**Hand-over after the visit to the percussion distributor**

They supply music schools and first-time buyers, and want a pair of timbales on one folding, tilting stand, with a place for a cowbell. Students play standing, carry the set to lessons and share it, so each wants yesterday's position back after packing.

- **Volume and cost:** 3,000 sets a year; works cost no more than 120 euros a set.
- **Heads:** one 14 inch and one 13 inch, taking the standard replacement heads (355.6 and 330.2 mm) and six-ear hoops sold everywhere. With a new head fitted, at least 7 mm of tuning travel must remain.
- **Height:** playing heads anywhere from 950 to 1,150 mm above the floor, returning to the same height and facing after packing.
- **Tilt:** at least 25 degrees each way, in steps of 6 degrees or less.
- **Setting up:** no tool except the standard 5 mm square drum key. Locking or freeing the height may take no more than 150 N by hand.
- **Leaning:** students lean on the drums. Allow 300 N downward.
- **Standing:** with level drums it stays upright on a 10 degree ramp, at any height in the range. The feet stay inside a 1,000 mm circle, because stages are crowded.
- **Cowbell:** standard bell clamps need a 9.5 mm (3/8 inch) round rod, standing at least 180 mm free. It gets knocked: allow 50 N at the tip.
- **Carrying:** 12.5 kg at most for the whole set. With the drums off, no piece of the stand may be longer than 900 mm, which is their bag.
- **Surroundings:** damp rehearsal rooms, sweaty hands, sticks on rims and shell sides. Nothing may rust in normal use or buzz while played.

Cowbell, sticks and key are sold separately.

The designer's answer:

**What a leaning student does to the stand**

The 300 N decides most of this. Both drums hang from one central post, with their near walls 35 mm from its axis, so the large drum's centre is 35 + 176 = 211 mm out. If the student leans on both drums, the post sees mostly compression. If the whole load lands on the large drum's centre, the post bends with 300 × 0.211 = 63 Nm. I size for that.

The shells are 352 and 327 mm across, 3.6 and 3.2 mm under the standard heads, and 160 mm deep. Brass would be the traditional shell, but the cost limit rules it out. I take 1.2 mm DC01 steel, spun, with two beads, an inturned bearing edge and chrome. Heads and hoops are bought.

Each drum hangs by a bracket, a 44 × 4 mm steel strap. Alone, the strap would carry 300 N × 0.19 m = 57 Nm on a section modulus of 117 mm³. That is about 485 MPa, above the yield of S355. So a rubber bridge on the post catches both shells about 106 mm below the hanging point. The moment becomes a pull at the top and a push at the bridge, and the strap is left with about 18 Nm at its upper bolt, or 180 MPa. A 100 × 54 × 4 mm backing plate spreads the pull over the thin shell.

The bracket tongues drop over an oblong 14 × 20 mm peg on the post's cap, which keeps them from swivelling. The bell holder sits on top, keyed on the same peg, and one M8 wing nut clamps the stack. The drums come off without a tool.

**Tuning**

Six rods a drum, each designed for 500 N, pull the hoop down. They have No. 12-24 threads and 5 mm squares for the key. Each runs into a swivel nut inside a zinc lug, and a rubber block under the nut stops buzzing. From the fitted position the rod can go 8 mm further before its tip meets the lug's screw boss. One lug serves both drums, so a single die makes 36,000 a year.

**Tilt held by teeth**

With level drums, leaning on the front rims puts 300 × 0.176 = 53 Nm about the tilt axis. A smooth friction joint with a mean radius of 16 mm and friction of 0.15 would need 53 / (0.016 × 0.15) = 22 kN of clamping, which no wing nut gives. With radial teeth, the rim force is 53 / 0.016 = 3.3 kN, and 25 degree flanks push the discs apart with 3.3 × tan 25° = 1.5 kN. An M8 bolt tightened by hand can hold that. Seventy-two teeth give 5 degree steps. A spring parts the discs when the nut is slackened two turns, and a pilot keeps them centred.

**Height, and finding it again**

At its lowest, a one-piece stand would still be over 900 mm long when folded. The upper stand therefore lifts out: a 25 mm tube sliding in a 28 mm base tube.

The clamp must hold 300 N plus about 80 N of drums and upper stand. A cam lever pulls a hinged jaw onto a slit nylon bush. The hinge is 23 mm from the tube's axis and the stud 21 mm on the other side, so with a pull of 700 N the bush would see 700 × 44 / 23 = 1,340 N. With friction of 0.15 on both sides, that would hold 2 × 0.15 × 1,340 = 400 N. That is thin, so the thumb nut is set for a pull of 1,000 N, which holds 570 N. If the bush bears only on the middle of the jaw, this pull bends the jaw with 1,000 × 0.021 = 21 Nm. A 5 mm wall would then see about 370 MPa, and the zinc yields near 230; the jaw's wall is 7 mm, which brings it to about 190 MPa. Zinc creeps under a lasting pull, though, so the jaw must still be worked out for a stand left clamped. Squeezing a solid slit casting would waste lever force on bending zinc; the hinge avoids that.

Above the clamp a slit ring stays on the sliding tube. Its tongue drops into a notch of the clamp and brings back both height and facing. Its screw takes the drum key. A groove round the tube, 0.2 mm deep, shows just above this ring at the highest setting. Under 63 Nm it raises the tube's stress from about 124 to 150 MPa, which S235 carries.

**Three feet on a ramp**

Four legs rock on an uneven stage, so I drew three. A tripod tips over the line between two feet, at half the foot radius. Fully raised, the centre of mass is at about 0.94 m, and a 10 degree ramp needs 940 × tan 10° = 166 mm to that line, or feet at 332 mm. I put them at 409 mm. The toes reach about 435 mm, inside the 500 mm allowed.

With 300 N on one drum's centre and one leg pointing at the player, the worst foot carries about 225 N, 206 mm beyond the brace joint. That is 46 Nm. One 15 × 4 mm strip with its rivet hole would see about 320 MPa, too near the yield of S355. Two strips halve it to 160 MPa, and spreading them apart between the joints stiffens the leg sideways.

The braces pull the bottom collar outward and up, and the leg collar slides on the base tube to fold all three legs. The geometry nearly balances: under full load the sliding collar has to hold only about 45 N, so a wing screw and friction are enough.

**Making it**

Zinc die casting suits the lugs, tilter halves, clamps, collars, lever and bell holder: it gives teeth, notches and cored sockets without machining each one. It asks for draft and even walls; tube seats are bored and threads cut afterwards. The hinged jaw is the same casting on the leg collar and the height clamp. Brackets, legs and braces are stamped, tubes sawn from stock sizes, rods cold headed, and rubber parts compression moulded. The post cap, sleeve, barrel nut and bell rod are turned, as is the groove in the sliding tube before chroming, and the nylon bush is injection moulded. Chrome goes on the drums, bell holder and tubes, black powder on the other castings of the stand and on the legs. Fasteners, wing nuts, pins and rivets are bought.

**Putting it together**

1. Load nuts and rubber blocks into the lugs and screw them to the shells. Add brackets and backing plates, then heads, hoops and rods.
2. Bond and pin the bottom collar to the base tube, slide on the leg collar, and bond and pin the height clamp. Fit the lever, then rivet braces and legs and push on the feet.
3. Push the bridge and cap onto the post, and bond and pin the upper tilter half into it. Bond and pin the lower half to the sliding tube, slide on the memory ring, and bolt the halves together round the spring.
4. Drop the upper stand into the base, set the thumb nut so that the lever takes about 65 N to shut, hang the drums, and add bell holder, sleeve, wing nut and bell rod.

**Check against the brief**

The model below still lacks the fourth leg (with the longer legs, the adjustable foot and the base tube and braces to match), the stronger load path and the marks for each student's height and facing; all three hold up its release.

- **Standard heads and hoops:** met. **Tuning travel:** met, 8 mm against 7.
- **Height:** met, 921 to 1,258 mm at the large head with 60 mm of tube still engaged, where 950 to 1,150 is asked; the small head stands 4 mm higher. It does not reach 900 mm, which a short player may want, unless the memory ring is taken off. There is no upper stop, so the tube can be lifted right out; packing needs that, so the groove round the tube marks the 1,150 mm setting, where 60 + (1,258 − 1,150) = 168 mm is still engaged.
- **Same height and facing:** provided by the ring and notch; repeatability to be tested. The ring keeps only one setting, so students who share a set also need marks for height and facing, which aren't in the model yet.
- **Tilt:** met, 5 degree steps against 6, and the necks meet only at 105 degrees, far past the 25 needed.
- **Tools:** met, hands and drum key. **Hand force:** met by calculation, about 65 N on the lever at 1,000 N pull: 1,000 × (1.3 + 0.15 × (7 + 4)) / 45, under the 150 N limit.
- **300 N lean:** missed toward the outer rims and, with the drums tilted, at the front rims. On level drums and shared by both, it holds by calculation near their centres; the clamp's friction and its fixed half at 1,000 N pull are to be tested, and so is the brackets' seat on the 30 mm cap when the lean is on the front rims. Before that, the fixed half's 5 mm wall, stiffened by the socket below, must be worked out. The seat can ask 53 / 0.015 = 3.5 kN of its wing nut, so the cap must grow unless the bridge is shown to take the rest. At the centre of one drum, the post sees up to about 217 MPa at its pin holes, which S355 carries, but I estimate about 200 MPa in the upper tilter half, where the zinc yields near 230. The same lean pries at the tilter's discs and can put up to 63 / 0.019 = 3.3 kN on their bolt, more than the 2 kN or so of a hand-tightened wing nut, so the joint may gape slightly; the discs must be enlarged, and that is to be tested. Further out on that drum the target is missed: from about 240 mm off the post the zinc would start to yield, and beyond about 275 mm, in the worst direction, the set tips. Longer legs alone would crowd the stage, so a fourth leg must be added and the feet set at 470 mm: the tipping line then lies 332 mm out, and a lean on the outer rim tips with 300 × (0.387 − 0.332) = 16.5 Nm against 107 × 0.332 = 35.5 Nm of weight. Brackets, post, tilter, sliding tube and legs must be made stronger for that lean, 300 × 0.387 = 116 Nm, with a margin on yield and within the 1.6 kg left; one foot must adjust, as four legs rock, and base tube and braces must be matched to the longer legs, which could otherwise lift the lowest head past 950 mm and upset the balance at the sliding collar. With the drums tilted 25 degrees toward the player, a lean on the front rims has a lever of about 290 mm and puts 87 Nm on the teeth instead of 53; that is to be tested. It parts the discs with 87 / 0.016 × tan 25° = 2.5 kN, again more than the nut gives, so their new size must cover this too. It also tips the present tripod if the player stands between two feet; the fourth leg moves the tipping line beyond it.
- **Ramp:** met by estimate, about 14 degrees at mid height and 12 fully raised. **Foot circle:** met, about 870 mm; with four legs it comes to about 990 mm, so close that the toes must be measured.
- **Cowbell rod:** met, 9.5 mm and 217 mm free against 180; 50 N at the tip gives 144 MPa at the holder's mouth, and S235 yields at 235.
- **Mass:** my budget was 10 kg and the pieces add up to about 10.9 kg. That is under 12.5 kg; to be weighed again with the fourth leg and the stronger parts.
- **Bag:** met; the upper stand is about 800 mm long with the bell holder off and the folded base about 545 mm, both under 900.
- **Rust and buzz:** to be tested.
- **120 euros:** not costed; this must be done before release, with the fourth leg included. Steel shells, bought heads and hoops, one lug for both drums and one shared jaw serve it.

design.py (build123d, millimetres) builds the pieces and their assembly, and ends with product, the parts list, where each made piece names the folder of its shop programs. Its other words: bodies: what moves as one, the first standing still; joins: how the copies of a body hold; joints: a tree, each at 0 in the pose drawn; after: joints that move first; holds_by: the pair that keeps a setting, or hand, or load; lifted: off the floor for this move; stops: copies that meet at the end of a range; loops: pins that close a linkage; springs: their two ends; order: each copy with the way it comes from, and how far; show: about six seconds of the product at work; comes_out: pulls right out; carries: the load of its use; yearly: how many are made in a year; spec: the ratings, loads, sizes and flows of such a product; turn: leaves its place by turning. Part 1 of 2:

FILE: design.py
"""A pair of steel timbales on a folding, tilting tripod stand."""
from functools import cache
from math import acos, cos, degrees, radians, sin, sqrt, tan

from build123d import *


# Shells; depths are measured down from the bearing edge
LARGE_R, SMALL_R = 176, 163.5  # 3 to 4 mm under the 355.6 and 330.2 heads
SHELL_T, SHELL_DEPTH, SHELL_X = 1.2, 160, 35  # SHELL_X: from the post's axis to each shell
CREST_R, EDGE_W, HEM_W = 3, 10, 6  # 45 degree bearing edge and inturned lower edge
BEADS, BEAD_W, BEAD_RISE = (42, 119), 11, 4.2
LUG_ANGLES = range(30, 360, 60)
# Standard heads and hoops; radii are measured out from the shell
FILM_T, COLLAR_FLARE = 0.25, 15
RING_GAP, RING_W, RING_H = 1.8, 5, 8  # ring of a standard 14 or 13 inch head
HOOP_T, HOOP_GAP, HOOP_BEND, SKIRT_OUT = 2, 2, 1, 10
RIM_H, LIP_H, LIP_OUT, STEP_DEPTH, SKIRT_DEPTH = 8, 3, 3, 11, 24
EAR_W, EAR_NOSE, EAR_HOLE = 14, 7, 6
# Tension rods: No. 12-24 UNC, with the 5 mm square of a standard drum key
ROD_OUT, ROD_D, ROD_PITCH, ROD_L, ROD_WIRE, ROD_PLAIN = 15, 5.5, 1.058, 47, 4.8, 3
ROD_COLLAR_D, ROD_COLLAR_H, KEY_AF, KEY_D, ROD_HEAD_H = 9, 2.5, 5, 6.4, 11
ROD_WASHER = (5.7, 11, 1)
# Lugs
LUG_DEPTH, LUG_H, LUG_FRONT_H, LUG_OUT, LUG_W = 50, 56, 31, 24.5, 20
LUG_WALL, LUG_ROOM_W, LUG_SCREWS, LUG_BOSS, LUG_RIB, LUG_TAP = 2, 13.4, (17.5, 42.5), 8, 3, 9.3  # inside of the lug
NUT_D, NUT_L, NUT_AF, NUT_FLANGE = 9, 9, 12, 2.5  # swivel nut
RETAINER_L, RETAINER_W, RETAINER_H, RETAINER_HOLE = 22, 12.4, 8.5, 6.5  # rubber block under the nut
# Drum brackets; depths are measured down from the tongue
STRAP_W, STRAP_T, STRAP_BEND, STRAP_X, STRAP_JOG, STRAP_L = 44, 4, 4, 21.5, 19, 78
TONGUE_DEPTH, TONGUE_END, STRAP_BOLTS = 31, 14, (43, 68)
PLATE_W, PLATE_L, PLATE_T = 100, 54, 4  # backing plate, which spreads the bracket's pull over the thin shell
BRIDGE_Z, BRIDGE_H, BRIDGE_DEEP, BRIDGE_WALL, BRIDGE_GRIP = 898, 18, 100, 5, 0.5  # hard rubber, 90 Shore A
# Post and cowbell holder
POST_D, POST_L, TUBE_WALL = 22, 240, 1.2
CAP_D, CAP_T, CAP_SPIGOT_D, CAP_SPIGOT_L, STUD_L, STUD_IN, CAP_TAP = 30, 3, 19.7, 18, 50, 16, 19  # knurled spigot and stud
PEG_W, PEG_L, PEG_H, PEG_R = 14, 20, 10.5, 2  # oblong peg on the cap, which keys both tongues and the holder
SLEEVE_D, SLEEVE_L = 14, 16
HOLDER_YAW, SOLE_W, SOLE_L, SOLE_T, SOLE_POCKET, ARM_W, ARM_T = 15, 39, 30, 8, 3, 25, 5.5
RIB_T, RIB_Z = 4.8, 46  # ribs along both edges of the arm, and where they meet the block
BLOCK_W, BLOCK_L, BLOCK_Z, BLOCK_H, NECK_D, NECK_H = 28, 18, 24, 42, 15, 15
BELL_Y, BELL_D, BELL_L, BELL_Z, BELL_SCREW_Z, BELL_BOSS = 45, 9.5, 270, 28, 44, 15  # 3/8 inch rod for standard cowbells
FLAT_DEPTH, FLAT_L = 0.8, 100  # flat on the back of the rod, under the wing screw
POCKET_PITCH, POCKET_W, POCKET_WALL = 17, 4, 4  # pockets in the back of the holder
# Tilter
TILT_Z, DISC_R, DISC_T, DISC_WEB, POCKET_D = 733, 19, 14.5, 5, 26
TEETH, TOOTH_ANGLE, TOOTH_LAND, TOOTH_BASE = 72, 50, 0.12, 1.1
PILOT_H, PILOT_BORE, POCKET_DRAFT = 8.5, 20, 1.5  # the lower disc's pilot centres the upper one
SOCKET_WALL, SOCKET_FLOOR, UPPER_END, LOWER_END, LOWER_PIN, DRAIN_AT = 3, 22, 35, 51, 37, 27
STEM_D, STEM_L, STEM_CORE, STEM_FLOOR, STEM_RELIEF, UPPER_PIN = 19.4, 42, 13.5, 22, 0.6, 65  # the upper tilter's stem inside the post
SPRING_D, SPRING_WIRE, SPRING_FREE = 14, 1.4, 17
WING_SPAN, WING_H, WING_T, HUB_D, HUB_H = 31, 19, 4, 14, 12
NECK_SQUARE = 9  # takes the square neck of a DIN 603 M8 bolt
# Height clamp; its heights are measured from the bolt
SLIDER_D, SLIDER_L = 25, 450
LINE_HEAD, LINE_W, LINE_DEEP = 1150, 1.5, 0.2  # groove round the sliding tube, which marks the large head's highest setting
BASE_D, BASE_L = 28, 443
CLAMP_BOTTOM, CLAMP_SOCKET_D, CLAMP_END = -24, 33, -17.3
CLAMP_SEAT, BUSH_SEAT, CLAMP_PIN_Z, CLAMP_PIN_L, CLAMP_PAD = -10.5, -9, -17, 5, 17.9  # the land between tube and bush, and the pin behind
BUSH_WALL, BUSH_L, BUSH_GRIP, BUSH_DRAFT, TAB_W, TAB_T, TAB_R = 1.55, 16.2, 0.02, 0.55, 6, 1.4, 16
CAM_R, CAM_THROW, CAM_PAST, LEVER_W, LEVER_L, LEVER_SLOT, LEVER_OPEN, BARREL_D = 7, 1.3, 15, 14, 48, 6, 90, 8
CAM_WASHER, STOP_R, LEVER_DRAFT, CLAMP_STUD_L, CLAMP_STUD_IN = (5.3, 15, 1.2), 1.5, 1.2, 60, 3
LOCK_D, LOCK_H, LOCK_BORE, LOCK_BOLT_Y, LOCK_ENDS, LOCK_BOSS, SLIT_W, KEY_SCREW_L = 36, 24, 25.1, -19, (-8, 11), 11, 3, 20
CATCH_W, CATCH_T, CATCH_H, CATCH_X = 8, 4, 3.5, -16  # the lock's tongue, which drops into a notch of the clamp
# Tripod
PIVOT_R, BAR_W, BAR_T, BAR_BEND, KNEE_R, LEG_GAP, PIVOT_HOLE = 39, 15, 4, 8, 30, 5.6, 5.2
LEG_ANGLES = (270, 30, 150)
LEG_RUNS = ((41, 10), (275, 25), (97, 40))  # length and fall of each straight
BRACE_L, BRACE_T = 175, 3
BRACE_AT, FOOT_AT = 177, 385  # along the leg
PINCH = (LEG_GAP + BAR_T) / 2
JOGGLES = ((14, PINCH), (31, 15.5), (143, 15.5), (162, PINCH), (192, PINCH), (212, 18), (302, 13.5), (349, 13.5), (367, 2.6))  # along the leg, aside
FOOT_W, TOE_W, FOOT_TOP, HEEL, HEEL_R, FOOT_GRIP = 22, 33, 10.5, (35, 1), 23.5, 0.4
COLLAR_D, COLLAR_H, COLLAR_EAR_T, COLLAR_GUSSET = 38, 24, 5.2, 30
BAND_H, BAND_GAP, KNUCKLE_X, KNUCKLE_D, BAND_BOLT_X, BAND_EAR = 15, 3, -23, 12, 21, 13  # the leg collar and the height clamp have the same jaws
JAW_BORE, JAW_D, JAW_BOSS_D, JAW_BOSS, SPACER = 28.05, 42, 13, 17, (6.4, 10, 28)  # the spacer keeps the wings clear of the folded legs
CUP_D, CUP_TOP, CUP_SEAT, CUP_BOTTOM, CUP_PIN_Z, FORK_W, FORK_GAP = 37, 15, -10, -14, 3, 10, 3.6
# Ends of travel: the folded legs meet the bottom collar, and the tilter's sockets meet with the teeth parted
FOLD_RISE, TILT_END, TILT_LIFT = 222.45, 105.3, 2.5
# Holes, edges, fits and draft
M4_CLEAR, M6_CLEAR, M8_CLEAR, RIVET_HOLE, PIN_D = 5, 6.6, 8.5, 4.1, 4
CORNER_R, EDGE_BREAK, CAP_EDGE, BELL_TIP, BELL_EDGE = 4, 0.5, 0.8, 3, 1
BOND, SLIP, PLAY, DRAFT, CORE_DRAFT, CORE_STOCK, LEAD_IN = 0.12, 0.2, 0.2, 1, 2, 0.6, 0.5


def leg_point(along, aside=0):
    """A point of the leg, from its upper pivot."""
    x = z = 0
    for length, fall in LEG_RUNS:
        step = min(along, length)
        x, z, along = x + step * cos(radians(fall)), z - step * sin(radians(fall)), along - step
    return Vector(x, aside, z)


# Places that follow from the sizes
FOOT_ON_LEG = Pos(leg_point(FOOT_AT)) * Rot(Y=LEG_RUNS[-1][1])
COLLAR_Z = HEEL_R - (FOOT_ON_LEG * Pos(HEEL[0], 0, HEEL[1])).position.Z
KNEE = leg_point(BRACE_AT)
BRACE_RISE = degrees(acos(KNEE.X / BRACE_L))
CUP_Z = COLLAR_Z + KNEE.Z - BRACE_L * sin(radians(BRACE_RISE))
CLAMP_Z = CUP_Z + CUP_SEAT + BASE_L - CLAMP_SEAT
CAM_CENTRE = Vector(CAM_THROW, 0).rotate(Axis.Z, CAM_PAST)
CAM_X = CLAMP_END - CAM_WASHER[2] - CAM_R - CAM_CENTRE.X + LEVER_SLOT / 2 * tan(radians(LEVER_DRAFT))
CLAMP_TOP = BAND_H / 2
LOCK_Z = CLAMP_Z + CLAMP_TOP + LOCK_H / 2
BAND_Z = -(COLLAR_H + BAND_H) / 2
POST_TOP = TILT_Z + UPPER_END + POST_L
STACK_Z = POST_TOP + CAP_T
LINE_Z = LOCK_Z + LOCK_H / 2 - (TILT_Z - SOCKET_FLOOR - SLIDER_L) - (LINE_HEAD - STACK_Z - TONGUE_DEPTH)  # from the tube's lower end; at that setting it is level with the lock's top
HOLDER_Z = STACK_Z + 2 * STRAP_T
SEAT_X = DISC_T - DISC_WEB  # floor of the upper tilter's pocket
HEAD_X = -TOOTH_BASE - DISC_WEB  # where the bolt's head bears in the lower tilter
SPRING_L = SEAT_X + TOOTH_BASE
NUT_SEAT = -LUG_WALL - (1 + ROD_OUT + NUT_AF / sqrt(3)) * tan(radians(1.5))
LUG_BACK_R = (LARGE_R + SMALL_R) / 2
PLATE_DEPTH = TONGUE_DEPTH + sum(STRAP_BOLTS) / 2
CLAMP_JAWS = Location(Plane((0, 0, 0), x_dir=(0, 1, 0), z_dir=(0, 0, -1)))  # in the height clamp the hinge is in front, and the screw behind


# Features that many pieces share
def boss(d, start, end, draft=DRAFT, tip=0, mode=Mode.ADD):
    """A round boss, d across at start, that narrows toward end; tip rounds that end's edge."""
    way = Vector(end) - Vector(start)
    cone = Solid.make_cone(d / 2, d / 2 - way.length * tan(radians(draft)), way.length)
    add(Plane(start, z_dir=way) * (cone.fillet(tip, cone.edges().sort_by(Axis.Z)[-1:]) if tip else cone), mode=mode)


def core(d, start, end, draft=CORE_DRAFT, tip=0):
    boss(d, start, end, draft, tip, Mode.SUBTRACT)


def bore(d, start, end):
    way = Vector(end) - Vector(start)
    add(Solid.make_cylinder(d / 2, way.length, Plane(start, z_dir=way)), mode=Mode.SUBTRACT)


def seat(d, start, end):
    """A bored seat for a tube, with a lead-in at start."""
    bore(d, start, end)
    core(d + 2 * LEAD_IN, start, Vector(start) + (Vector(end) - Vector(start)).normalized() * LEAD_IN, 45)


def section(points, radius, thickness):
    """Sheet of one thickness along a line with rounded corners, in the XZ plane."""
    with BuildSketch(Plane.XZ) as sheet:
        with BuildLine():
            FilletPolyline(*points, radius=radius)
        trace(line_width=thickness)
    return sheet.sketch


def make_ring(inside, outside, length):
    with BuildPart() as ring:
        with BuildSketch():
            Circle(outside / 2)
            Circle(inside / 2, mode=Mode.SUBTRACT)
        extrude(amount=length)
    return ring.part


# Drums
def shell_holes():
    """Angle from the bracket, depth and diameter of each hole."""
    return [(a, LUG_DEPTH + z, M4_CLEAR) for a in LUG_ANGLES for z in LUG_SCREWS] + [(0, TONGUE_DEPTH + z, M6_CLEAR) for z in STRAP_BOLTS]


def shell_line(r):
    """The middle of the wall, from the bearing edge's inner rim to the hem, and the radii of its corners."""
    mid, crest = r - SHELL_T / 2, CREST_R - SHELL_T / 2
    peak, bottom = crest / tan(radians(22.5)) - CREST_R, SHELL_T / 2 - SHELL_DEPTH
    beads = [p for z in BEADS for p in ((mid, BEAD_W / 2 - z), (mid + BEAD_RISE, -z), (mid, -BEAD_W / 2 - z))]
    return [(mid - EDGE_W, peak - EDGE_W), (mid, peak), *beads, (mid, bottom), (mid - HEM_W, bottom)], [crest, 3, 5, 3, 3, 5, 3, crest]


def make_shell(r):
    with BuildPart() as shell:
        revolve(section(*shell_line(r), SHELL_T).face(), Axis.Z)
        for angle, depth, d in shell_holes():
            with Locations(Rot(Z=angle)):
                bore(d, (r - 4, 0, -depth), (r + 1, 0, -depth))
    return shell.part


def make_head(r):
    """The film runs over the crest and down its collar into the ring."""
    shoulder = r - CREST_R + (CREST_R + FILM_T / 2) * tan(radians(45 - COLLAR_FLARE / 2))
    middle = -STEP_DEPTH - RING_H / 2
    heel = shoulder + (FILM_T / 2 - middle) * tan(radians(COLLAR_FLARE))
    with BuildPart() as head:
        revolve(section([(0, FILM_T / 2), (shoulder, FILM_T / 2), (heel, middle)], CREST_R + FILM_T / 2, FILM_T).face(), Axis.Z)
        add(Pos(Z=-STEP_DEPTH - RING_H) * make_ring(2 * (r + RING_GAP), 2 * (r + RING_GAP + RING_W), RING_H))
    return head.part


def hoop_line(r):
    """The middle of skirt, step, wall and lip, and the radius of their corners."""
    skirt, wall, step = r + SKIRT_OUT - HOOP_T / 2, r + HOOP_GAP + HOOP_T / 2, HOOP_T / 2 - STEP_DEPTH
    return [(skirt, -SKIRT_DEPTH), (skirt, step), (wall, step), (wall, RIM_H - LIP_H), (wall + LIP_OUT, RIM_H)], HOOP_BEND + HOOP_T / 2


def make_hoop(r):
    """At each rod the skirt is pressed up into an ear: a hood with two cheeks at 45 degrees."""
    step, back, nose = HOOP_T / 2 - STEP_DEPTH, r + SKIRT_OUT - 2 * HOOP_T, r + ROD_OUT + EAR_NOSE
    half = EAR_W / 2 + SKIRT_DEPTH + step
    arch = [(-half, -SKIRT_DEPTH), (-EAR_W / 2, step), (EAR_W / 2, step), (half, -SKIRT_DEPTH)]
    with BuildPart() as ear:
        extrude(Pos(X=back) * Rot(Z=90) * section(arch, HOOP_BEND + HOOP_T, HOOP_T).face(), nose - back, dir=(1, 0, 0))
        with BuildSketch(Plane.XY.offset(-SKIRT_DEPTH)) as plan:
            side = [(r, half + HOOP_T), (back + HOOP_T, half + HOOP_T), (nose, EAR_W / 2 - 1)]
            Polygon(*[(x, -y) for x, y in side], *side[::-1], align=None)
            fillet(plan.vertices().group_by(Axis.X)[-1], EAR_NOSE)
        extrude(amount=SKIRT_DEPTH, mode=Mode.INTERSECT)
        bore(2 * (r + SKIRT_OUT - HOOP_T + 0.1), (0, 0, -STEP_DEPTH), (0, 0, -SKIRT_DEPTH))
        bore(EAR_HOLE, (r + ROD_OUT, 0, 0), (r + ROD_OUT, 0, -SKIRT_DEPTH))
    window = extrude(Plane.YZ.offset(back) * Polygon(*arch, align=None), nose - back, dir=(1, 0, 0))
    with BuildPart() as hoop:
        revolve(section(*hoop_line(r), HOOP_T).face(), Axis.Z)
        with Locations(*[Rot(Z=angle) for angle in LUG_ANGLES]):
            add(window, mode=Mode.SUBTRACT)
            add(ear.part)
    return hoop.part


def make_tension_rod():
    with BuildPart() as rod:
        with BuildSketch(Plane.XZ) as half:
            Polygon((0, -ROD_L), (ROD_D / 2 - 0.5, -ROD_L), (ROD_D / 2, 0.5 - ROD_L), (ROD_D / 2, -ROD_PLAIN), (ROD_WIRE / 2, -ROD_PLAIN), (ROD_WIRE / 2, 0),
                    (ROD_COLLAR_D / 2, 0), (ROD_COLLAR_D / 2, ROD_COLLAR_H), (0, ROD_COLLAR_H), align=None)
            fillet(half.vertices().group_by(Axis.X)[-1], 0.5)
        revolve(axis=Axis.Z)
        with BuildSketch(Plane.XY.offset(ROD_COLLAR_H)):
            Circle(KEY_D / 2)
            Rectangle(KEY_AF, KEY_AF, mode=Mode.INTERSECT)
        extrude(amount=ROD_HEAD_H - ROD_COLLAR_H)
    return rod.part


@cache
def lug_casting():
    """x points away from the shell, and the top is at z = 0."""
    upper, lower = LUG_SCREWS
    slope = Plane((LUG_OUT, 0, -LUG_FRONT_H), z_dir=(LUG_H - LUG_FRONT_H, 0, LUG_WALL - LUG_OUT))
    with BuildPart() as room:  # three pockets, parted by the two screw bosses and their ribs
        with BuildSketch(Plane.YZ.offset(-1)):
            for top, bottom in ((LUG_WALL, upper - LUG_RIB / 2), (upper + LUG_RIB / 2, lower - LUG_RIB / 2), (lower + LUG_RIB / 2, LUG_H - 3)):
                with Locations((0, -(top + bottom) / 2)):
                    RectangleRounded(LUG_ROOM_W, bottom - top, 1.2)
        extrude(amount=LUG_OUT - LUG_WALL + 1, taper=1.5)
        fillet(room.edges().group_by(Axis.X)[-1], 0.4)
        split(bisect_by=slope.offset(-LUG_WALL), keep=Keep.BOTTOM)
        for z in LUG_SCREWS:
            core(LUG_BOSS + 0.9, (LUG_OUT, 0, -z), (-1, 0, -z), 1.3)
    with BuildPart() as lug:
        with BuildSketch(Plane.YZ.offset(-1)):
            with Locations((0, -LUG_H / 2)):
                Rectangle(LUG_W, LUG_H)
        extrude(amount=LUG_OUT + 1, taper=1.5)
        chamfer(lug.edges().filter_by(Axis.Z).group_by(Axis.X)[-1], 4)
        split(bisect_by=slope, keep=Keep.BOTTOM)
        fillet([e for e in lug.edges() if e.center().X > -0.9], 0.8)
        add(room.part, mode=Mode.SUBTRACT)
        core(3.2, (-1, 0, -upper), (LUG_OUT - 7.5, 0, -upper), 1.5)
        core(3, (-1, 0, -lower), (LUG_TAP, 0, -lower), 1.5)
        bore(2 * LUG_BACK_R, (-LUG_BACK_R, 0, 1), (-LUG_BACK_R, 0, -LUG_H - 1))
    return lug.part


def make_lug():
    with BuildPart() as lug:
        add(lug_casting())
        bore(NUT_D + 0.4, (ROD_OUT, 0, 1), (ROD_OUT, 0, -2 * LUG_WALL))
        for z in LUG_SCREWS:
            bore(4, (-1, 0, -z), (LUG_TAP, 0, -z))
            bore(3.3, (-1, 0, -z), (LUG_TAP + 1.1, 0, -z))
    return lug.part


def make_swivel_nut():
    with BuildPart() as nut:
        with BuildSketch():
            RegularPolygon(NUT_AF / 2, 6, major_radius=False)
        extrude(amount=-NUT_FLANGE)
        Cylinder(NUT_D / 2, NUT_L - NUT_FLANGE, align=(Align.CENTER, Align.CENTER, Align.MIN))
        Hole(ROD_D / 2)
    return nut.part


def make_retainer():
    with BuildPart() as retainer:
        with BuildSketch():
            RectangleRounded(RETAINER_L, RETAINER_W, 1.5, align=(Align.MIN, Align.CENTER))
            with Locations((ROD_OUT, 0)):
                Circle(RETAINER_HOLE / 2, mode=Mode.SUBTRACT)
        extrude(amount=-RETAINER_H)
    return retainer.part


def peg_outline(play=0):
    with BuildSketch() as outline:
        RectangleRounded(PEG_W + play, PEG_L + play, PEG_R)
    return outline.sketch


def bracket_line():
    top, wall = STRAP_T / 2, SHELL_X - STRAP_T / 2
    return [(-TONGUE_END, top), (STRAP_X, top), (STRAP_X, -STRAP_JOG), (wall, STRAP_X - wall - STRAP_JOG), (wall, -STRAP_L)]


def make_bracket():
    with BuildPart() as bracket:
        extrude(section(bracket_line(), STRAP_BEND + STRAP_T / 2, STRAP_T).face(), STRAP_W / 2, both=True)
        fillet(bracket.edges().filter_by(Axis.Z).group_by(Axis.X)[0] + bracket.edges().filter_by(Axis.X).group_by(Axis.Z)[0], CORNER_R)
        extrude(peg_outline(SLIP), STRAP_T, mode=Mode.SUBTRACT)
        for z in STRAP_BOLTS:
            bore(M6_CLEAR, (SHELL_X - STRAP_T, 0, -z), (SHELL_X, 0, -z))
    return bracket.part


def plate_sweep(r):
    return degrees(PLATE_W / (r - SHELL_T - PLATE_T / 2))


def make_backing_plate(r):
    """Curved to the shell's inside; its back touches x = 0."""
    drum_axis = Axis((SHELL_T - r, 0, 0), (0, 0, 1))
    with BuildPart() as plate:
        with BuildSketch(Plane.XZ):
            Rectangle(PLATE_T, PLATE_L, align=(Align.MAX, Align.CENTER))
        revolve(axis=drum_axis, revolution_arc=plate_sweep(r) / 2)
        fillet(plate.faces().sort_by(Axis.Y)[-1].edges().group_by(Edge.length)[0], CORNER_R)
        mirror(about=Plane.XZ)
        with Locations(Plane.YZ), GridLocations(0, STRAP_BOLTS[1] - STRAP_BOLTS[0], 1, 2):
            Hole(M6_CLEAR / 2)
    return plate.part

# Upper stand
def bridge_plan(inset):
    with BuildSketch() as plan:
        Rectangle(4 * SHELL_X, BRIDGE_DEEP - 2 * inset)
        for side, r in ((-1, LARGE_R), (1, SMALL_R)):
            with Locations((side * (SHELL_X + r), 0)):
                Circle(r + inset, mode=Mode.SUBTRACT)
        if inset:  # hub and ribs of the hollow underside
            Circle(POST_D / 2 + inset, mode=Mode.SUBTRACT)
            Rectangle(4 * SHELL_X, inset, mode=Mode.SUBTRACT)
            Rectangle(inset, BRIDGE_DEEP, mode=Mode.SUBTRACT)
        fillet(plan.vertices(), 2)
    return plan.sketch


def make_bridge():
    with BuildPart() as bridge:
        extrude(bridge_plan(0), BRIDGE_H)
        fillet(bridge.edges().group_by(Axis.Z)[-1], 1.5)
        extrude(bridge_plan(BRIDGE_WALL), BRIDGE_H - BRIDGE_WALL, mode=Mode.SUBTRACT)
        Hole((POST_D - BRIDGE_GRIP) / 2)
    return bridge.part


def make_tube(d, length, pin_z):
    with BuildPart() as tube:
        add(make_ring(d - 2 * TUBE_WALL, d, length))
        bore(PIN_D, (-d, 0, pin_z), (d, 0, pin_z))
    return tube.part


def make_post():
    return make_tube(POST_D, POST_L, UPPER_PIN - UPPER_END)

def make_post_cap():
    top = CAP_T + PEG_H
    with BuildPart() as cap:
        with BuildSketch(Plane.XZ) as half:
            Polygon((0, -CAP_SPIGOT_L), (CAP_SPIGOT_D / 2, -CAP_SPIGOT_L), (CAP_SPIGOT_D / 2, 0), (CAP_D / 2, 0), (CAP_D / 2, CAP_T), (0, CAP_T), align=None)
            chamfer(half.vertices().group_by(Axis.Y)[0].sort_by(Axis.X)[-1], CAP_EDGE)
        revolve(axis=Axis.Z)
        extrude(peg_outline(), top)
        Hole(6.8 / 2)
        bore(8, (0, 0, top), (0, 0, top - CAP_TAP))
    return cap.part


def make_sleeve():
    with BuildPart() as sleeve:
        add(make_ring(M8_CLEAR, SLEEVE_D, SLEEVE_L))
        chamfer(sleeve.edges().filter_by(GeomType.CIRCLE).group_by(Edge.radius)[-1], EDGE_BREAK)
    return sleeve.part


def holder_underside():
    """The underside of sole, arm and block, as (y, z)."""
    return [(-SOLE_L, 0), (SOLE_L / 2, 0), (BELL_Y - BLOCK_L / 2, BLOCK_Z), (2 * BELL_Y, BLOCK_Z)]


@cache
def holder_casting():
    top, rear, under = BLOCK_Z + BLOCK_H, BELL_Y + BLOCK_L / 2, holder_underside()
    (y0, z0), (y1, z1) = under[1:3]
    with BuildPart() as arm:
        with BuildSketch(Plane.YZ):
            Polygon((y0, z0), (y1, z1), (y1 + 3.5, z1), (y1 + 3.5, z1 + 2.2 * ARM_T), (y0 - 1.35 * ARM_T, z0), align=None)
        extrude(amount=ARM_W, both=True)
        with BuildSketch():
            Rectangle(ARM_W, 4 * BELL_Y)
        extrude(amount=top, taper=DRAFT, mode=Mode.INTERSECT)
    with BuildPart() as ribs:
        with BuildSketch(Plane.YZ):
            Polygon((y0, z0), (y1, z1), (y1 + 3.5, z1), (y1 + 3.5, RIB_Z), (2 - y0, SOLE_T - 0.5), align=None)
        extrude(amount=ARM_W, both=True)
        with BuildSketch(), GridLocations(ARM_W - RIB_T, 0, 2, 1):
            Rectangle(RIB_T, 4 * BELL_Y)
        extrude(amount=top, taper=DRAFT, mode=Mode.INTERSECT)
    with BuildPart() as holder:
        with BuildSketch():
            Rectangle(SOLE_W, SOLE_L)
        with BuildSketch(Plane.XY.offset(SOLE_T)):
            Rectangle(ARM_W + 2, SOLE_L - 0.4)
        loft(ruled=True)
        fillet([e for e in holder.edges() if e.center().Z > 1], 1.5)
        with BuildSketch(Plane.XY.offset(BLOCK_Z)):
            with Locations((0, BELL_Y)):
                RectangleRounded(BLOCK_W, BLOCK_L, 3)
        extrude(amount=BLOCK_H, taper=DRAFT)
        fillet(holder.edges().group_by(Axis.Z)[-1], 2)
        add([arm.part, ribs.part])
        extrude(Rot(Z=-HOLDER_YAW) * peg_outline(2 * SLIP), SOLE_POCKET, taper=CORE_DRAFT, mode=Mode.SUBTRACT)
        with BuildSketch(), GridLocations(ARM_W, 0, 2, 1):  # cored under the ribs
            SlotOverall(SOLE_L - 2 * POCKET_WALL, POCKET_W, rotation=90)
        extrude(amount=SOLE_POCKET, taper=CORE_DRAFT, mode=Mode.SUBTRACT)
        boss(NECK_D, (0, BELL_Y, top - 3), (0, BELL_Y, top + NECK_H), tip=1)
        boss(11, (0, BELL_Y + BELL_D / 2, BELL_SCREW_Z), (0, BELL_Y + BELL_BOSS, BELL_SCREW_Z))
        with BuildSketch(Plane.XZ.offset(-rear)):
            with Locations((0, BLOCK_Z + BLOCK_H / 2)), GridLocations(POCKET_PITCH, 0, 2, 1):
                SlotOverall(BLOCK_H - 2 * POCKET_WALL, POCKET_W, rotation=90)
        extrude(amount=BLOCK_L - POCKET_WALL, taper=CORE_DRAFT, mode=Mode.SUBTRACT)
        core(4.7, (0, BELL_Y + BELL_BOSS, BELL_SCREW_Z), (0, BELL_Y + BELL_D / 2 + 1, BELL_SCREW_Z))
        core(9, (0, 0, SOLE_T), (0, 0, 0))
        for z in (BLOCK_Z, top + NECK_H):
            core(BELL_D - 0.3, (0, BELL_Y, z), (0, BELL_Y, BLOCK_Z + (BLOCK_H + NECK_H) / 2), 1.2)
    return holder.part


def make_bell_holder():
    with BuildPart() as holder:
        add(holder_casting())
        bore(BELL_D + SLIP, (0, BELL_Y, BLOCK_Z - 1), (0, BELL_Y, BLOCK_Z + BLOCK_H + NECK_H))
        bore(6, (0, BELL_Y, BELL_SCREW_Z), (0, BELL_Y + BELL_BOSS, BELL_SCREW_Z))
    return holder.part


def make_bell_rod():
    with BuildPart() as rod:
        Cylinder(BELL_D / 2, BELL_L, align=(Align.CENTER, Align.CENTER, Align.MIN))
        fillet(rod.edges().sort_by(Axis.Z)[-1], BELL_TIP)
        chamfer(rod.edges().sort_by(Axis.Z)[0], BELL_EDGE)
        with Locations((0, BELL_D / 2 - FLAT_DEPTH, 0)):
            Box(BELL_D, BELL_D, FLAT_L, align=(Align.CENTER, Align.MIN, Align.MIN), mode=Mode.SUBTRACT)
    return rod.part


@cache
def face_teeth(inside):
    """A ring of pointed radial teeth that mesh about z = 0; all flanks meet at the disc's centre."""
    flank = tan(radians(TOOTH_ANGLE / 2))
    rise = tan(radians(180 / TEETH)) / 2 / flank
    with BuildPart() as gap:
        for r in (inside / 2 - 0.3, DISC_R + 1):
            top = r * rise - TOOTH_LAND / 4 / flank
            with BuildSketch(Plane.YZ.offset(r)):
                Polygon((0, -r * rise), ((r * rise + top) * flank, top), (-(r * rise + top) * flank, top), align=None)
        loft(ruled=True)
    with BuildPart() as teeth:
        with BuildSketch(Plane.XZ):
            Polygon((inside / 2, -TOOTH_BASE), (DISC_R, -TOOTH_BASE), *[(r, r * rise - TOOTH_LAND / 2 / flank) for r in (DISC_R, inside / 2)], align=None)
        revolve(axis=Axis.Z)
        with PolarLocations(0, TEETH, 90 / TEETH):
            add(gap.part, mode=Mode.SUBTRACT)
    return teeth.part


def tilter_half(tube_d, end):
    """The disc faces +z, and the neck points along +x."""
    r, shoulder = tube_d / 2 + SOCKET_WALL, DISC_R + 0.6
    with BuildPart() as half:
        with BuildSketch() as neck:
            Polygon((6, 0), (6, 12), (14, r), (end - 0.3, r), (end, r - 4.5), (end, 0), align=None)
            fillet(neck.vertices().group_by(Axis.X)[-2], 1)
        revolve(axis=Axis.X)
        with BuildSketch(Plane.XZ):  # room for the other disc
            Polygon((0, -TOOTH_BASE), (shoulder, -TOOTH_BASE), (shoulder + 0.6, 2 * r), (0, 2 * r), align=None)
        extrude(amount=2 * r, both=True, mode=Mode.SUBTRACT)
        boss(2 * DISC_R, (0, 0, -TOOTH_BASE), (0, 0, -DISC_T))
    return half.part


@cache
def upper_tilter_casting():
    end, r = UPPER_END + STEM_L, STEM_D / 2
    root = r - STEM_RELIEF / 2
    with BuildPart() as half:
        add(tilter_half(POST_D, UPPER_END))
        with BuildSketch() as stem:  # its root is rounded in a relief, so that the post seats on the shoulder
            Polygon((UPPER_END - 1, 0), (UPPER_END - 1, r + 2), (UPPER_END + 0.03, r + 0.4), (UPPER_END + 0.1, root), (UPPER_END + 1, root), (UPPER_END + 3, r), (end - 2, r), (end, r - 0.7), (end, 0), align=None)
            fillet(stem.vertices().group_by(Axis.X)[2], STEM_RELIEF)
        revolve(axis=Axis.X)
        core(STEM_CORE, (end, 0, 0), (STEM_FLOOR, 0, 0), 1, 2)
        with BuildSketch(Plane.XY.offset(-DISC_T)):  # two pockets in the side of the neck
            with Locations((DISC_R + 3, 0)), GridLocations(0, 2.5 * POCKET_W, 1, 2):
                SlotOverall(3 * POCKET_W, POCKET_W)
        extrude(amount=2 * POCKET_W, taper=CORE_DRAFT, mode=Mode.SUBTRACT)
        core(POCKET_D, (0, 0, -TOOTH_BASE), (0, 0, -SEAT_X), POCKET_DRAFT, 0.8)
        core(8.6, (0, 0, -SEAT_X), (0, 0, -DISC_T))
        add(face_teeth(POCKET_D + 0.6))
    return half.part


def make_upper_tilter():
    with BuildPart() as half:
        add(upper_tilter_casting())
        bore(PIN_D, (UPPER_PIN, 0, -POST_D), (UPPER_PIN, 0, POST_D))
        bore(PIN_D, (DRAIN_AT, 0, 0), (DRAIN_AT, -POST_D, 0))  # drains the stem, and hangs the piece for coating
    return half.part


@cache
def lower_tilter_casting():
    pilot = POCKET_D - PLAY + 4 * TOOTH_BASE * tan(radians(POCKET_DRAFT))
    with BuildPart() as half:
        add(tilter_half(SLIDER_D, LOWER_END))
        core(SLIDER_D - CORE_STOCK, (LOWER_END, 0, 0), (SOCKET_FLOOR, 0, 0), 1.5, 0.5)
        with BuildSketch(Plane.YZ.offset(SOCKET_FLOOR)):  # hollow in the neck
            Circle(SLIDER_D / 2 - 2)
            split(bisect_by=Plane.XZ.offset(4), keep=Keep.TOP)
        extrude(amount=POCKET_D / 2 + 3 - SOCKET_FLOOR, taper=3, mode=Mode.SUBTRACT)
        boss(pilot, (0, 0, -TOOTH_BASE), (0, 0, PILOT_H), POCKET_DRAFT, 0.8)
        core(PILOT_BORE, (0, 0, PILOT_H), (0, 0, -TOOTH_BASE), tip=0.8)
        core(POCKET_D, (0, 0, -DISC_T - 1), (0, 0, HEAD_X), tip=0.8)  # takes the bolt's head
        with BuildSketch(Plane.XY.offset(-TOOTH_BASE)):
            RectangleRounded(NECK_SQUARE, NECK_SQUARE, 0.5)
        extrude(amount=-DISC_WEB, taper=1.5, mode=Mode.SUBTRACT)
        add(face_teeth(POCKET_D - 1))
    return half.part


def make_lower_tilter():
    with BuildPart() as half:
        add(lower_tilter_casting())
        seat(SLIDER_D + BOND, (LOWER_END, 0, 0), (SOCKET_FLOOR, 0, 0))
        bore(PIN_D, (LOWER_PIN, 0, -SLIDER_D), (LOWER_PIN, 0, SLIDER_D))
    return half.part


def make_sliding_tube():
    with BuildPart() as tube:
        add(make_tube(SLIDER_D, SLIDER_L, SLIDER_L + SOCKET_FLOOR - LOWER_PIN))
        chamfer(tube.edges().group_by(Axis.Z)[0].sort_by(Edge.radius)[-1], EDGE_BREAK)
        add(Pos(Z=LINE_Z) * make_ring(SLIDER_D - 2 * LINE_DEEP, SLIDER_D + 1, LINE_W), mode=Mode.SUBTRACT)
    return tube.part


# Height clamp
@cache
def lock_casting():
    head, tip = [(x, LOCK_BOLT_Y, 0) for x in LOCK_ENDS]
    with BuildPart() as lock:
        boss(LOCK_D, (0, 0, 0), (0, 0, LOCK_H / 2), 1.5, 1.5)
        mirror(about=Plane.XY)
        for end in (head, tip):
            boss(LOCK_BOSS, (0, LOCK_BOLT_Y, 0), end, 0.5)
        with BuildSketch():
            with Locations((CATCH_X + 0.3, 0)):
                Rectangle(CATCH_T + 0.6, CATCH_W + 0.4, align=(Align.MAX, Align.CENTER))
        extrude(amount=-LOCK_H / 2 - CATCH_H, taper=DRAFT)
        for side in (1, -1):
            core(SLIDER_D - 0.3, (0, 0, side * LOCK_H / 2), (0, 0, 0), 1.7)
        core(LOCK_BOSS + 1, (-LOCK_D / 2, LOCK_BOLT_Y, 0), head)  # room for the key
        core(6, head, (0, LOCK_BOLT_Y, 0))
        core(4, tip, (0, LOCK_BOLT_Y, 0))
    return lock.part


def make_memory_lock():
    """A slit ring, which the key screw draws round the tube."""
    with BuildPart() as lock:
        add(lock_casting())
        Hole(LOCK_BORE / 2)
        bore(5, (0, LOCK_BOLT_Y, 0), (LOCK_D, LOCK_BOLT_Y, 0))
        Box(SLIT_W, LOCK_D, LOCK_H, align=(Align.CENTER, Align.MAX, Align.CENTER), mode=Mode.SUBTRACT)
    return lock.part


@cache
def fixed_jaw():
    """Half a ring, with the screw's ear and the hinge's knuckle. It hangs from z = 0, and the hinged jaw lies toward +y."""
    with BuildPart() as band:
        with BuildSketch():
            Circle(COLLAR_D / 2)
            with Locations((0, -BAND_EAR)):
                Rectangle(BAND_BOLT_X + JAW_BOSS_D / 2, BAND_EAR, align=Align.MIN)
            split(bisect_by=Plane.XZ.offset(BAND_GAP))
        extrude(amount=BAND_H, dir=(0, 0, -1), taper=DRAFT)
        fillet(band.edges().group_by(Axis.Z)[0].sort_by(Axis.X)[-1], JAW_BOSS_D / 2)
        with BuildSketch():
            with Locations((KNUCKLE_X, 0)):
                Circle(KNUCKLE_D / 2)
            Polygon((KNUCKLE_X - 3, -5), (-BASE_D / 2, -12), (-BASE_D / 2, -BAND_GAP - 1), (KNUCKLE_X, 0), align=None)
        extrude(amount=BAND_H / 2, dir=(0, 0, -1), taper=1.5)
        core(KNUCKLE_D + 1.2, (KNUCKLE_X, 0, -BAND_H), (KNUCKLE_X, 0, -BAND_H / 2))
    return band.part


@cache
def clamp_casting():
    """A socket for the base tube, and on it the fixed jaw."""
    r, socket, pad = COLLAR_D / 2, CLAMP_SOCKET_D / 2, CLAMP_PAD + (CLAMP_SEAT - CLAMP_PIN_Z) * tan(radians(DRAFT))
    with BuildPart() as clamp:
        with BuildSketch(Plane.XZ) as half:
            Polygon((0, CLAMP_BOTTOM), (socket - 0.3, CLAMP_BOTTOM), (socket, CLAMP_SEAT - 3), (r - 0.1, CLAMP_SEAT), (r, -CLAMP_TOP), (0, -CLAMP_TOP), align=None)
            fillet(half.vertices().group_by(Axis.Y)[0].sort_by(Axis.X)[-1], 0.8)
        revolve(axis=Axis.Z)
        add(Pos(Z=-CLAMP_TOP) * CLAMP_JAWS * fixed_jaw())
        boss(JAW_BOSS_D - 0.8, (1 - BAND_EAR, BAND_BOLT_X, 0), (CLAMP_END, BAND_BOLT_X, 0))
        with BuildSketch(Plane.XY.offset(CLAMP_SEAT)):  # seat for the pin's head
            Rectangle(2 * PIN_D, pad, align=(Align.CENTER, Align.MIN))
        extrude(amount=CLAMP_BOTTOM + 2 - CLAMP_SEAT, taper=DRAFT)
        core(6.4, (CLAMP_END, BAND_BOLT_X, 0), (1 - BAND_GAP, BAND_BOLT_X, 0), 1.5)
        core(BASE_D - CORE_STOCK, (0, 0, CLAMP_BOTTOM), (0, 0, CLAMP_SEAT), 1.5)
        core(BASE_D - 0.3, (0, 0, CLAMP_TOP), (0, 0, BUSH_SEAT), 1.5)
        core(SLIDER_D + 1.2, (0, 0, BUSH_SEAT), (0, 0, CLAMP_SEAT))
        with BuildSketch(Plane.XY.offset(BUSH_SEAT)):  # notch for the bush's tab
            Rectangle(TAB_R + 2 * PLAY, TAB_W + 2 * PLAY, align=(Align.MIN, Align.CENTER))
        extrude(amount=-CLAMP_TOP - BUSH_SEAT, taper=-CORE_DRAFT, mode=Mode.SUBTRACT)
        with BuildSketch(Plane.XY.offset(CLAMP_TOP - CATCH_H - 0.5)):  # notch for the lock's tongue
            with Locations((CATCH_X + PLAY, 0)):
                Rectangle(2 * CATCH_T, CATCH_W + PLAY, align=(Align.MAX, Align.CENTER))
        extrude(amount=BAND_H, taper=-DRAFT, mode=Mode.SUBTRACT)
    return clamp.part


def make_height_clamp():
    with BuildPart() as clamp:
        add(clamp_casting())
        seat(BASE_D + BOND, (0, 0, CLAMP_BOTTOM), (0, 0, CLAMP_SEAT))
        seat(JAW_BORE, (0, 0, CLAMP_TOP), (0, 0, BUSH_SEAT))
        bore(RIVET_HOLE, (0, KNUCKLE_X, 0), (0, KNUCKLE_X, -CLAMP_TOP))
        bore(PIN_D, (0, 0, CLAMP_PIN_Z), (0, COLLAR_D, CLAMP_PIN_Z))
    return clamp.part


def make_bush():
    """A slit cone of even wall. On the sliding tube it lies flat and is 28.1 across, so the shut jaws squeeze it; its tab lies under the hinged jaw."""
    inside = SLIDER_D - BUSH_GRIP
    with BuildPart() as bush:
        boss(inside + 2 * BUSH_WALL, (0, 0, 0), (0, 0, BUSH_L), BUSH_DRAFT)
        Box(TAB_R, TAB_W, TAB_T, align=(Align.MIN, Align.CENTER, Align.MIN))
        core(inside, (0, 0, 0), (0, 0, BUSH_L), BUSH_DRAFT)
        chamfer(bush.edges().group_by(Axis.Z)[-1].sort_by(Edge.radius)[0], 0.4)
        with BuildSketch(Plane.XY.offset(BUSH_L)):
            Rectangle(SLIT_W + 0.5, SLIDER_D, align=(Align.CENTER, Align.MIN))
        extrude(amount=-BUSH_L, taper=DRAFT, mode=Mode.SUBTRACT)
    return bush.part


def lever_slot():
    """Forks the head round the stud; its end meets the stud when the lever is open."""
    with BuildPart() as slot:
        with BuildSketch(Plane.XY.offset(-LEVER_SLOT / 2)):
            with Locations((-2.3, 0)):
                Rectangle(2 * CAM_R, LEVER_SLOT, align=(Align.MIN, Align.CENTER))
        extrude(amount=2 * CAM_R, taper=-CORE_DRAFT)
    return slot.part


@cache
def lever_casting():
    """Shut, about its pivot: the cam stands past centre, with a flat on the washer."""
    with BuildPart() as lever:
        with BuildSketch(Plane.XZ):
            with BuildLine():
                corners = [CAM_CENTRE + Vector(x, y) * CAM_R for x, y in ((1, 1), (-1, 1), (-1, -1), (1, -1))]
                FilletPolyline(*corners, radius=[CAM_R, STOP_R, CAM_R, STOP_R], close=True)
            make_face()
        extrude(amount=LEVER_W / 2, taper=LEVER_DRAFT)
        with BuildSketch(Plane.XZ):  # the arm tapers to the finger pad
            with BuildLine():
                front = ThreePointArc((-4.6, -4), (-1.9, -LEVER_L / 2), (-4.3, 3 - LEVER_L))
                back = ThreePointArc((-1.3, 3 - LEVER_L), (2.4, -LEVER_L / 2), (3, -4))
                Line(front @ 1, back @ 0)
                Line(back @ 1, front @ 0)
            make_face()
            with Locations((-3.6, -LEVER_L)):
                SlotOverall(11, 6.5, rotation=80)
        extrude(amount=LEVER_W / 2, taper=LEVER_DRAFT)
        core(BARREL_D - 0.3, (0, -LEVER_W / 2, 0), (0, 0, 0))
        mirror(about=Plane.XZ)
        add(lever_slot(), mode=Mode.SUBTRACT)
    return lever.part


def make_lever():
    with BuildPart() as lever:
        add(lever_casting())
        bore(BARREL_D + 0.1, (0, -LEVER_W, 0), (0, LEVER_W, 0))
    return lever.part


def make_barrel_nut():
    with BuildPart() as nut:
        Cylinder(BARREL_D / 2, LEVER_W)
        chamfer(nut.edges().filter_by(GeomType.CIRCLE), EDGE_BREAK)
        bore(5, (-BARREL_D, 0, 0), (BARREL_D, 0, 0))
    return nut.part


# Tripod
def make_base_tube():
    high = BASE_L + CLAMP_PIN_Z - CLAMP_SEAT
    with BuildPart() as tube:
        add(make_tube(BASE_D, BASE_L, CUP_PIN_Z - CUP_SEAT))
        bore(PIN_D, (0, 0, high), (0, BASE_D, high))
    return tube.part


def pivot_holes():
    for angle in LEG_ANGLES:
        with Locations(Rot(Z=angle)):
            bore(PIVOT_HOLE, (PIVOT_R, -FORK_W, 0), (PIVOT_R, FORK_W, 0))


def collar_ear_underside():
    """From the ring out to the tip of an ear, as (r, z)."""
    return [(BASE_D / 2 + 1, -COLLAR_H / 2), (COLLAR_GUSSET - 4, -COLLAR_H / 2), (PIVOT_R + 4, -BAR_W / 2 + 1), (PIVOT_R + BAR_W / 2, -2)]


@cache
def collar_casting():
    """About the leg pivots: a full ring, and under its front half the fixed half of the clamp."""
    top, under, tip = COLLAR_H / 2, -COLLAR_H / 2, PIVOT_R + BAR_W / 2
    with BuildPart() as ear:
        with BuildSketch(Plane.XZ) as side:
            Polygon(*collar_ear_underside(), (tip - 0.3, BAR_W / 2), (BASE_D / 2 + 1, top - 2), align=None)
            fillet(side.vertices().group_by(Axis.X)[-2], 6.5)
        extrude(amount=COLLAR_EAR_T, both=True)
        with BuildSketch(Plane.XY.offset(under)):
            Rectangle(4 * tip, COLLAR_EAR_T)
        extrude(amount=COLLAR_H, taper=0.75, mode=Mode.INTERSECT)
    with BuildPart() as collar:
        add(Pos(Z=under) * fixed_jaw())
        boss(COLLAR_D, (0, 0, under), (0, 0, top), tip=1)
        with Locations(*[Rot(Z=angle) for angle in LEG_ANGLES]):
            add(ear.part)
        core(4.8, (BAND_BOLT_X, -BAND_EAR - 1, BAND_Z), (BAND_BOLT_X, 1 - BAND_GAP, BAND_Z))
        core(BASE_D - 0.3, (0, 0, top), (0, 0, under), 1.2)
        core(BASE_D - 0.3, (0, 0, under - BAND_H), (0, 0, under), 1.92)
    return collar.part


def make_leg_collar():
    with BuildPart() as collar:
        add(collar_casting())
        Hole((BASE_D + SLIP) / 2)
        pivot_holes()
        bore(RIVET_HOLE, (KNUCKLE_X, 0, 0), (KNUCKLE_X, 0, BAND_Z))
        bore(6, (BAND_BOLT_X, 0, BAND_Z), (BAND_BOLT_X, -BAND_EAR, BAND_Z))
    return collar.part

@cache
def jaw_casting():
    """The hinged half of the leg collar's clamp and of the height clamp, about the middle of its height."""
    high = BAND_H - 3 * PLAY
    with BuildPart() as knuckle:
        with BuildSketch():  # a web carries the eye's pull into the ring
            with Locations((KNUCKLE_X, 0)):
                Circle(KNUCKLE_D / 2)
            Polygon((KNUCKLE_X, 0), (-BASE_D / 2, 0), (-10, 16), (KNUCKLE_X - 3.2, 5), align=None)
            Circle(COLLAR_D / 2 - 2.5, mode=Mode.SUBTRACT)
        extrude(amount=-BAND_H)
        with BuildSketch(Plane.XZ):
            with Locations((KNUCKLE_X, -high / 4 - 0.05)):
                Rectangle(COLLAR_D, high / 2 - 0.1)
        wedge = extrude(amount=COLLAR_D, taper=1.5, mode=Mode.PRIVATE)
        add(wedge + wedge.mirror(Plane.XZ), mode=Mode.INTERSECT)
    with BuildPart() as jaw:
        add(Pos(Z=-BAND_H / 2) * make_ring(JAW_BORE, JAW_D, BAND_H))
        with BuildSketch(-Plane.XZ):
            Rectangle(2 * COLLAR_D, high)
        extrude(amount=COLLAR_D, taper=DRAFT, mode=Mode.INTERSECT)
        with BuildSketch(Plane.XY.offset(-1)):  # room for the collar's knuckle
            edge = KNUCKLE_X + KNUCKLE_D / 2 + PLAY
            Polygon((-COLLAR_D, 0), (edge, 0), (edge + 1, COLLAR_D), (-COLLAR_D, COLLAR_D), align=None)
        extrude(amount=BAND_H, mode=Mode.SUBTRACT)
        add(knuckle.part)
        boss(JAW_BOSS_D, (BAND_BOLT_X, 0, 0), (BAND_BOLT_X, JAW_BOSS, 0))
        for y in (0, JAW_BOSS):
            core(7.2, (BAND_BOLT_X, y, 0), (BAND_BOLT_X, JAW_BOSS / 2, 0))
    return jaw.part


def make_jaw():
    with BuildPart() as jaw:
        add(jaw_casting())
        bore(RIVET_HOLE, (KNUCKLE_X, 0, 0), (KNUCKLE_X, 0, -BAND_H))
    return jaw.part

@cache
def cup_casting():
    """The bottom collar, about the pivots of the braces."""
    r, tip = CUP_D / 2, PIVOT_R + BAR_W / 2 + 0.5
    with BuildPart() as fork:
        with BuildSketch():
            Rectangle(2 * tip, FORK_W, align=(Align.MIN, Align.CENTER))
            with Locations((r + 1, 0)):
                Rectangle(2 * tip, FORK_GAP, align=(Align.MIN, Align.CENTER), mode=Mode.SUBTRACT)
        extrude(amount=CUP_TOP, taper=1.6)
        mirror(about=Plane.XY)
        with BuildSketch(Plane.XZ) as side:
            Polygon((BASE_D / 2, CUP_BOTTOM + 0.5), (tip - 0.15, -7), (tip, 0), (tip - 0.15, 7.5), (BASE_D / 2, CUP_TOP - 2), align=None)
            fillet(side.vertices().group_by(Axis.X)[-2], 6)
        extrude(amount=FORK_W, both=True, mode=Mode.INTERSECT)
    with BuildPart() as cup:
        boss(CUP_D, (0, 0, 0), (0, 0, CUP_TOP), tip=1)
        boss(CUP_D, (0, 0, 0), (0, 0, CUP_BOTTOM), 7, 1)
        with Locations(*[Rot(Z=angle) for angle in LEG_ANGLES]):
            add(fork.part)
        core(BASE_D - CORE_STOCK, (0, 0, CUP_TOP), (0, 0, CUP_SEAT), 1.2, 1)
        core(16, (0, 0, CUP_SEAT), (0, 0, CUP_BOTTOM))  # drain
    return cup.part


def make_bottom_collar():
    with BuildPart() as cup:
        add(cup_casting())
        seat(BASE_D + BOND, (0, 0, CUP_TOP), (0, 0, CUP_SEAT))
        bore(PIN_D, (-CUP_D, 0, CUP_PIN_Z), (CUP_D, 0, CUP_PIN_Z))
        pivot_holes()
    return cup.part


def leg_line(side):
    """The middle of a leg strip: two knees on edge, and joggles that hold the pair apart."""
    knees = [LEG_RUNS[0][0], LEG_RUNS[0][0] + LEG_RUNS[1][0]]
    stations = sorted([0, *knees, *dict(JOGGLES), sum(run for run, _ in LEG_RUNS)])
    points = [leg_point(s, side * next((y for at, y in JOGGLES[::-1] if at <= s), PINCH)) for s in stations]
    with BuildLine() as line:
        FilletPolyline(*points, radius=[KNEE_R if s in knees else BAR_BEND + BAR_T / 2 for s in stations[1:-1]])
    return line.wire()


def make_leg(side):
    line = leg_line(side)
    with BuildPart() as leg:
        with BuildSketch(Plane(line @ 0, x_dir=(0, 1, 0), z_dir=line % 0)):
            Rectangle(BAR_T, BAR_W)
        sweep(path=line)
        with Locations(line @ 0, line @ 1):
            Cylinder(BAR_W / 2, BAR_T, rotation=(90, 0, 0))
        for along in (0, BRACE_AT):
            bore(PIVOT_HOLE, leg_point(along), leg_point(along, 2 * side * PINCH))
    return leg.part


def make_brace():
    with BuildPart() as brace:
        with BuildSketch():
            SlotCenterPoint((BRACE_L / 2, 0), (BRACE_L, 0), BAR_W)
            with Locations((0, 0), (BRACE_L, 0)):
                Circle(PIVOT_HOLE / 2, mode=Mode.SUBTRACT)
        extrude(amount=BRACE_T / 2, both=True)
    return brace.part


def foot_pocket():
    """Grips the ends of both strips."""
    depth = sum(run for run, _ in LEG_RUNS) - FOOT_AT
    with BuildPart() as pocket:
        with BuildSketch(Plane.XZ):
            SlotCenterPoint((0, 0), (depth + FOOT_GRIP, 0), BAR_W - 2 * FOOT_GRIP)
        extrude(amount=JOGGLES[-1][1] + BAR_T / 2 - FOOT_GRIP, both=True)
    return pocket.part


def make_foot():
    toe = HEEL[0] + HEEL_R + 4
    with BuildPart() as foot:
        with BuildSketch(Plane.XZ):
            with BuildLine():
                sole = CenterArc(HEEL, HEEL_R, -105, 95)
                mouth = sole @ 0 - (sole % 0) * ((sole @ 0).X / (sole % 0).X)
                tip = sole @ 1 + (sole % 1) * ((FOOT_TOP - (sole @ 1).Y) / (sole % 1).Y)
                Polyline(sole @ 0, mouth, (0, FOOT_TOP), tip, sole @ 1)
            make_face()
        extrude(amount=TOE_W, both=True)
        with BuildSketch():
            Polygon((-1, -FOOT_W / 2), (toe, -TOE_W / 2), (toe, TOE_W / 2), (-1, FOOT_W / 2), align=None)
        extrude(amount=TOE_W, both=True, mode=Mode.INTERSECT)
        fillet(foot.edges(), 2.5)
        with BuildSketch(Plane.XZ):  # ribs across the top and round the sole
            with Locations(*[(x, FOOT_TOP + 0.4) for x in range(8, 56, 7)]):
                Circle(1.2)
            with Locations(HEEL), PolarLocations(HEEL_R + 0.3, 5, -82, 110):
                Circle(2.2)
        extrude(amount=TOE_W, both=True, mode=Mode.SUBTRACT)
        add(foot_pocket(), mode=Mode.SUBTRACT)
    return foot.part


# Standard parts
def make_screw(d, length, head_d, head_h, round_over, key):
    """Origin under the head; key is the hexagon socket, or 0 for a cross recess."""
    with BuildPart() as screw:
        Cylinder(head_d / 2, head_h, align=(Align.CENTER, Align.CENTER, Align.MIN))
        fillet(screw.edges().sort_by(Axis.Z)[-1], round_over)
        with BuildSketch(Plane.XY.offset(head_h)):
            if key:
                RegularPolygon(key / 2, 6, major_radius=False)
            else:
                Rectangle(d, d / 4)
                Rectangle(d / 4, d)
        extrude(amount=-0.6 * head_h, mode=Mode.SUBTRACT)
        shank(d, length)
    return screw.part


def shank(d, length):
    with BuildPart() as rod:
        Cylinder(d / 2, length, align=(Align.CENTER, Align.CENTER, Align.MAX))
        chamfer(rod.edges().sort_by(Axis.Z)[0], 0.6)
    add(rod.part)


def make_stud(d, length):
    with BuildPart() as stud:
        shank(d, length)
    return stud.part


def wings(span, high, thick, hub_d, hub_h):
    """Hub and two oval wings."""
    with BuildPart() as grip:
        with BuildSketch(Plane.XZ):
            with Locations((span / 2 - 6.5, high - 7.5)):
                SlotOverall(16, 11, rotation=55)
        wing = extrude(amount=thick / 2, taper=3)
        fillet(wing.edges().group_by(Axis.Y)[0], 1.2)
        mirror(about=Plane.XZ)
        mirror(about=Plane.YZ)
        boss(hub_d, (0, 0, 0), (0, 0, hub_h), 5)
    return grip.part


def make_wing_nut():
    with BuildPart() as nut:
        add(wings(WING_SPAN, WING_H, WING_T, HUB_D, HUB_H))
        Hole(8 / 2)
    return nut.part


def make_wing_screw(length):
    with BuildPart() as screw:
        add(wings(32, 16, 3, 13, 8))
        shank(6, length)
    return screw.part


def make_key_screw():
    with BuildPart() as screw:
        Box(KEY_AF, KEY_AF, ROD_COLLAR_H + KEY_AF, align=(Align.CENTER, Align.CENTER, Align.MIN))
        chamfer(screw.edges().group_by(Axis.Z)[-1], 0.5)
        Cylinder(ROD_COLLAR_D / 2, ROD_COLLAR_H, align=(Align.CENTER, Align.CENTER, Align.MIN))
        shank(5, KEY_SCREW_L)
    return screw.part


def make_carriage_bolt():
    with BuildPart() as bolt:
        with BuildSketch(Plane.XZ):
            with BuildLine():
                Polyline((0, 4.5), (0, 0), (10, 0), (10, 0.8))
                RadiusArc((10, 0.8), (0, 4.5), -16)
            make_face()
        revolve(axis=Axis.Z)
        Box(8, 8, 5, align=(Align.CENTER, Align.CENTER, Align.MAX))
        shank(8, 35)
    return bolt.part


def make_knurled_nut():
    with BuildPart() as nut:
        add([make_ring(5, 10, 6.5), Pos(Z=6.5) * make_ring(5, 20, 5)])
    return nut.part
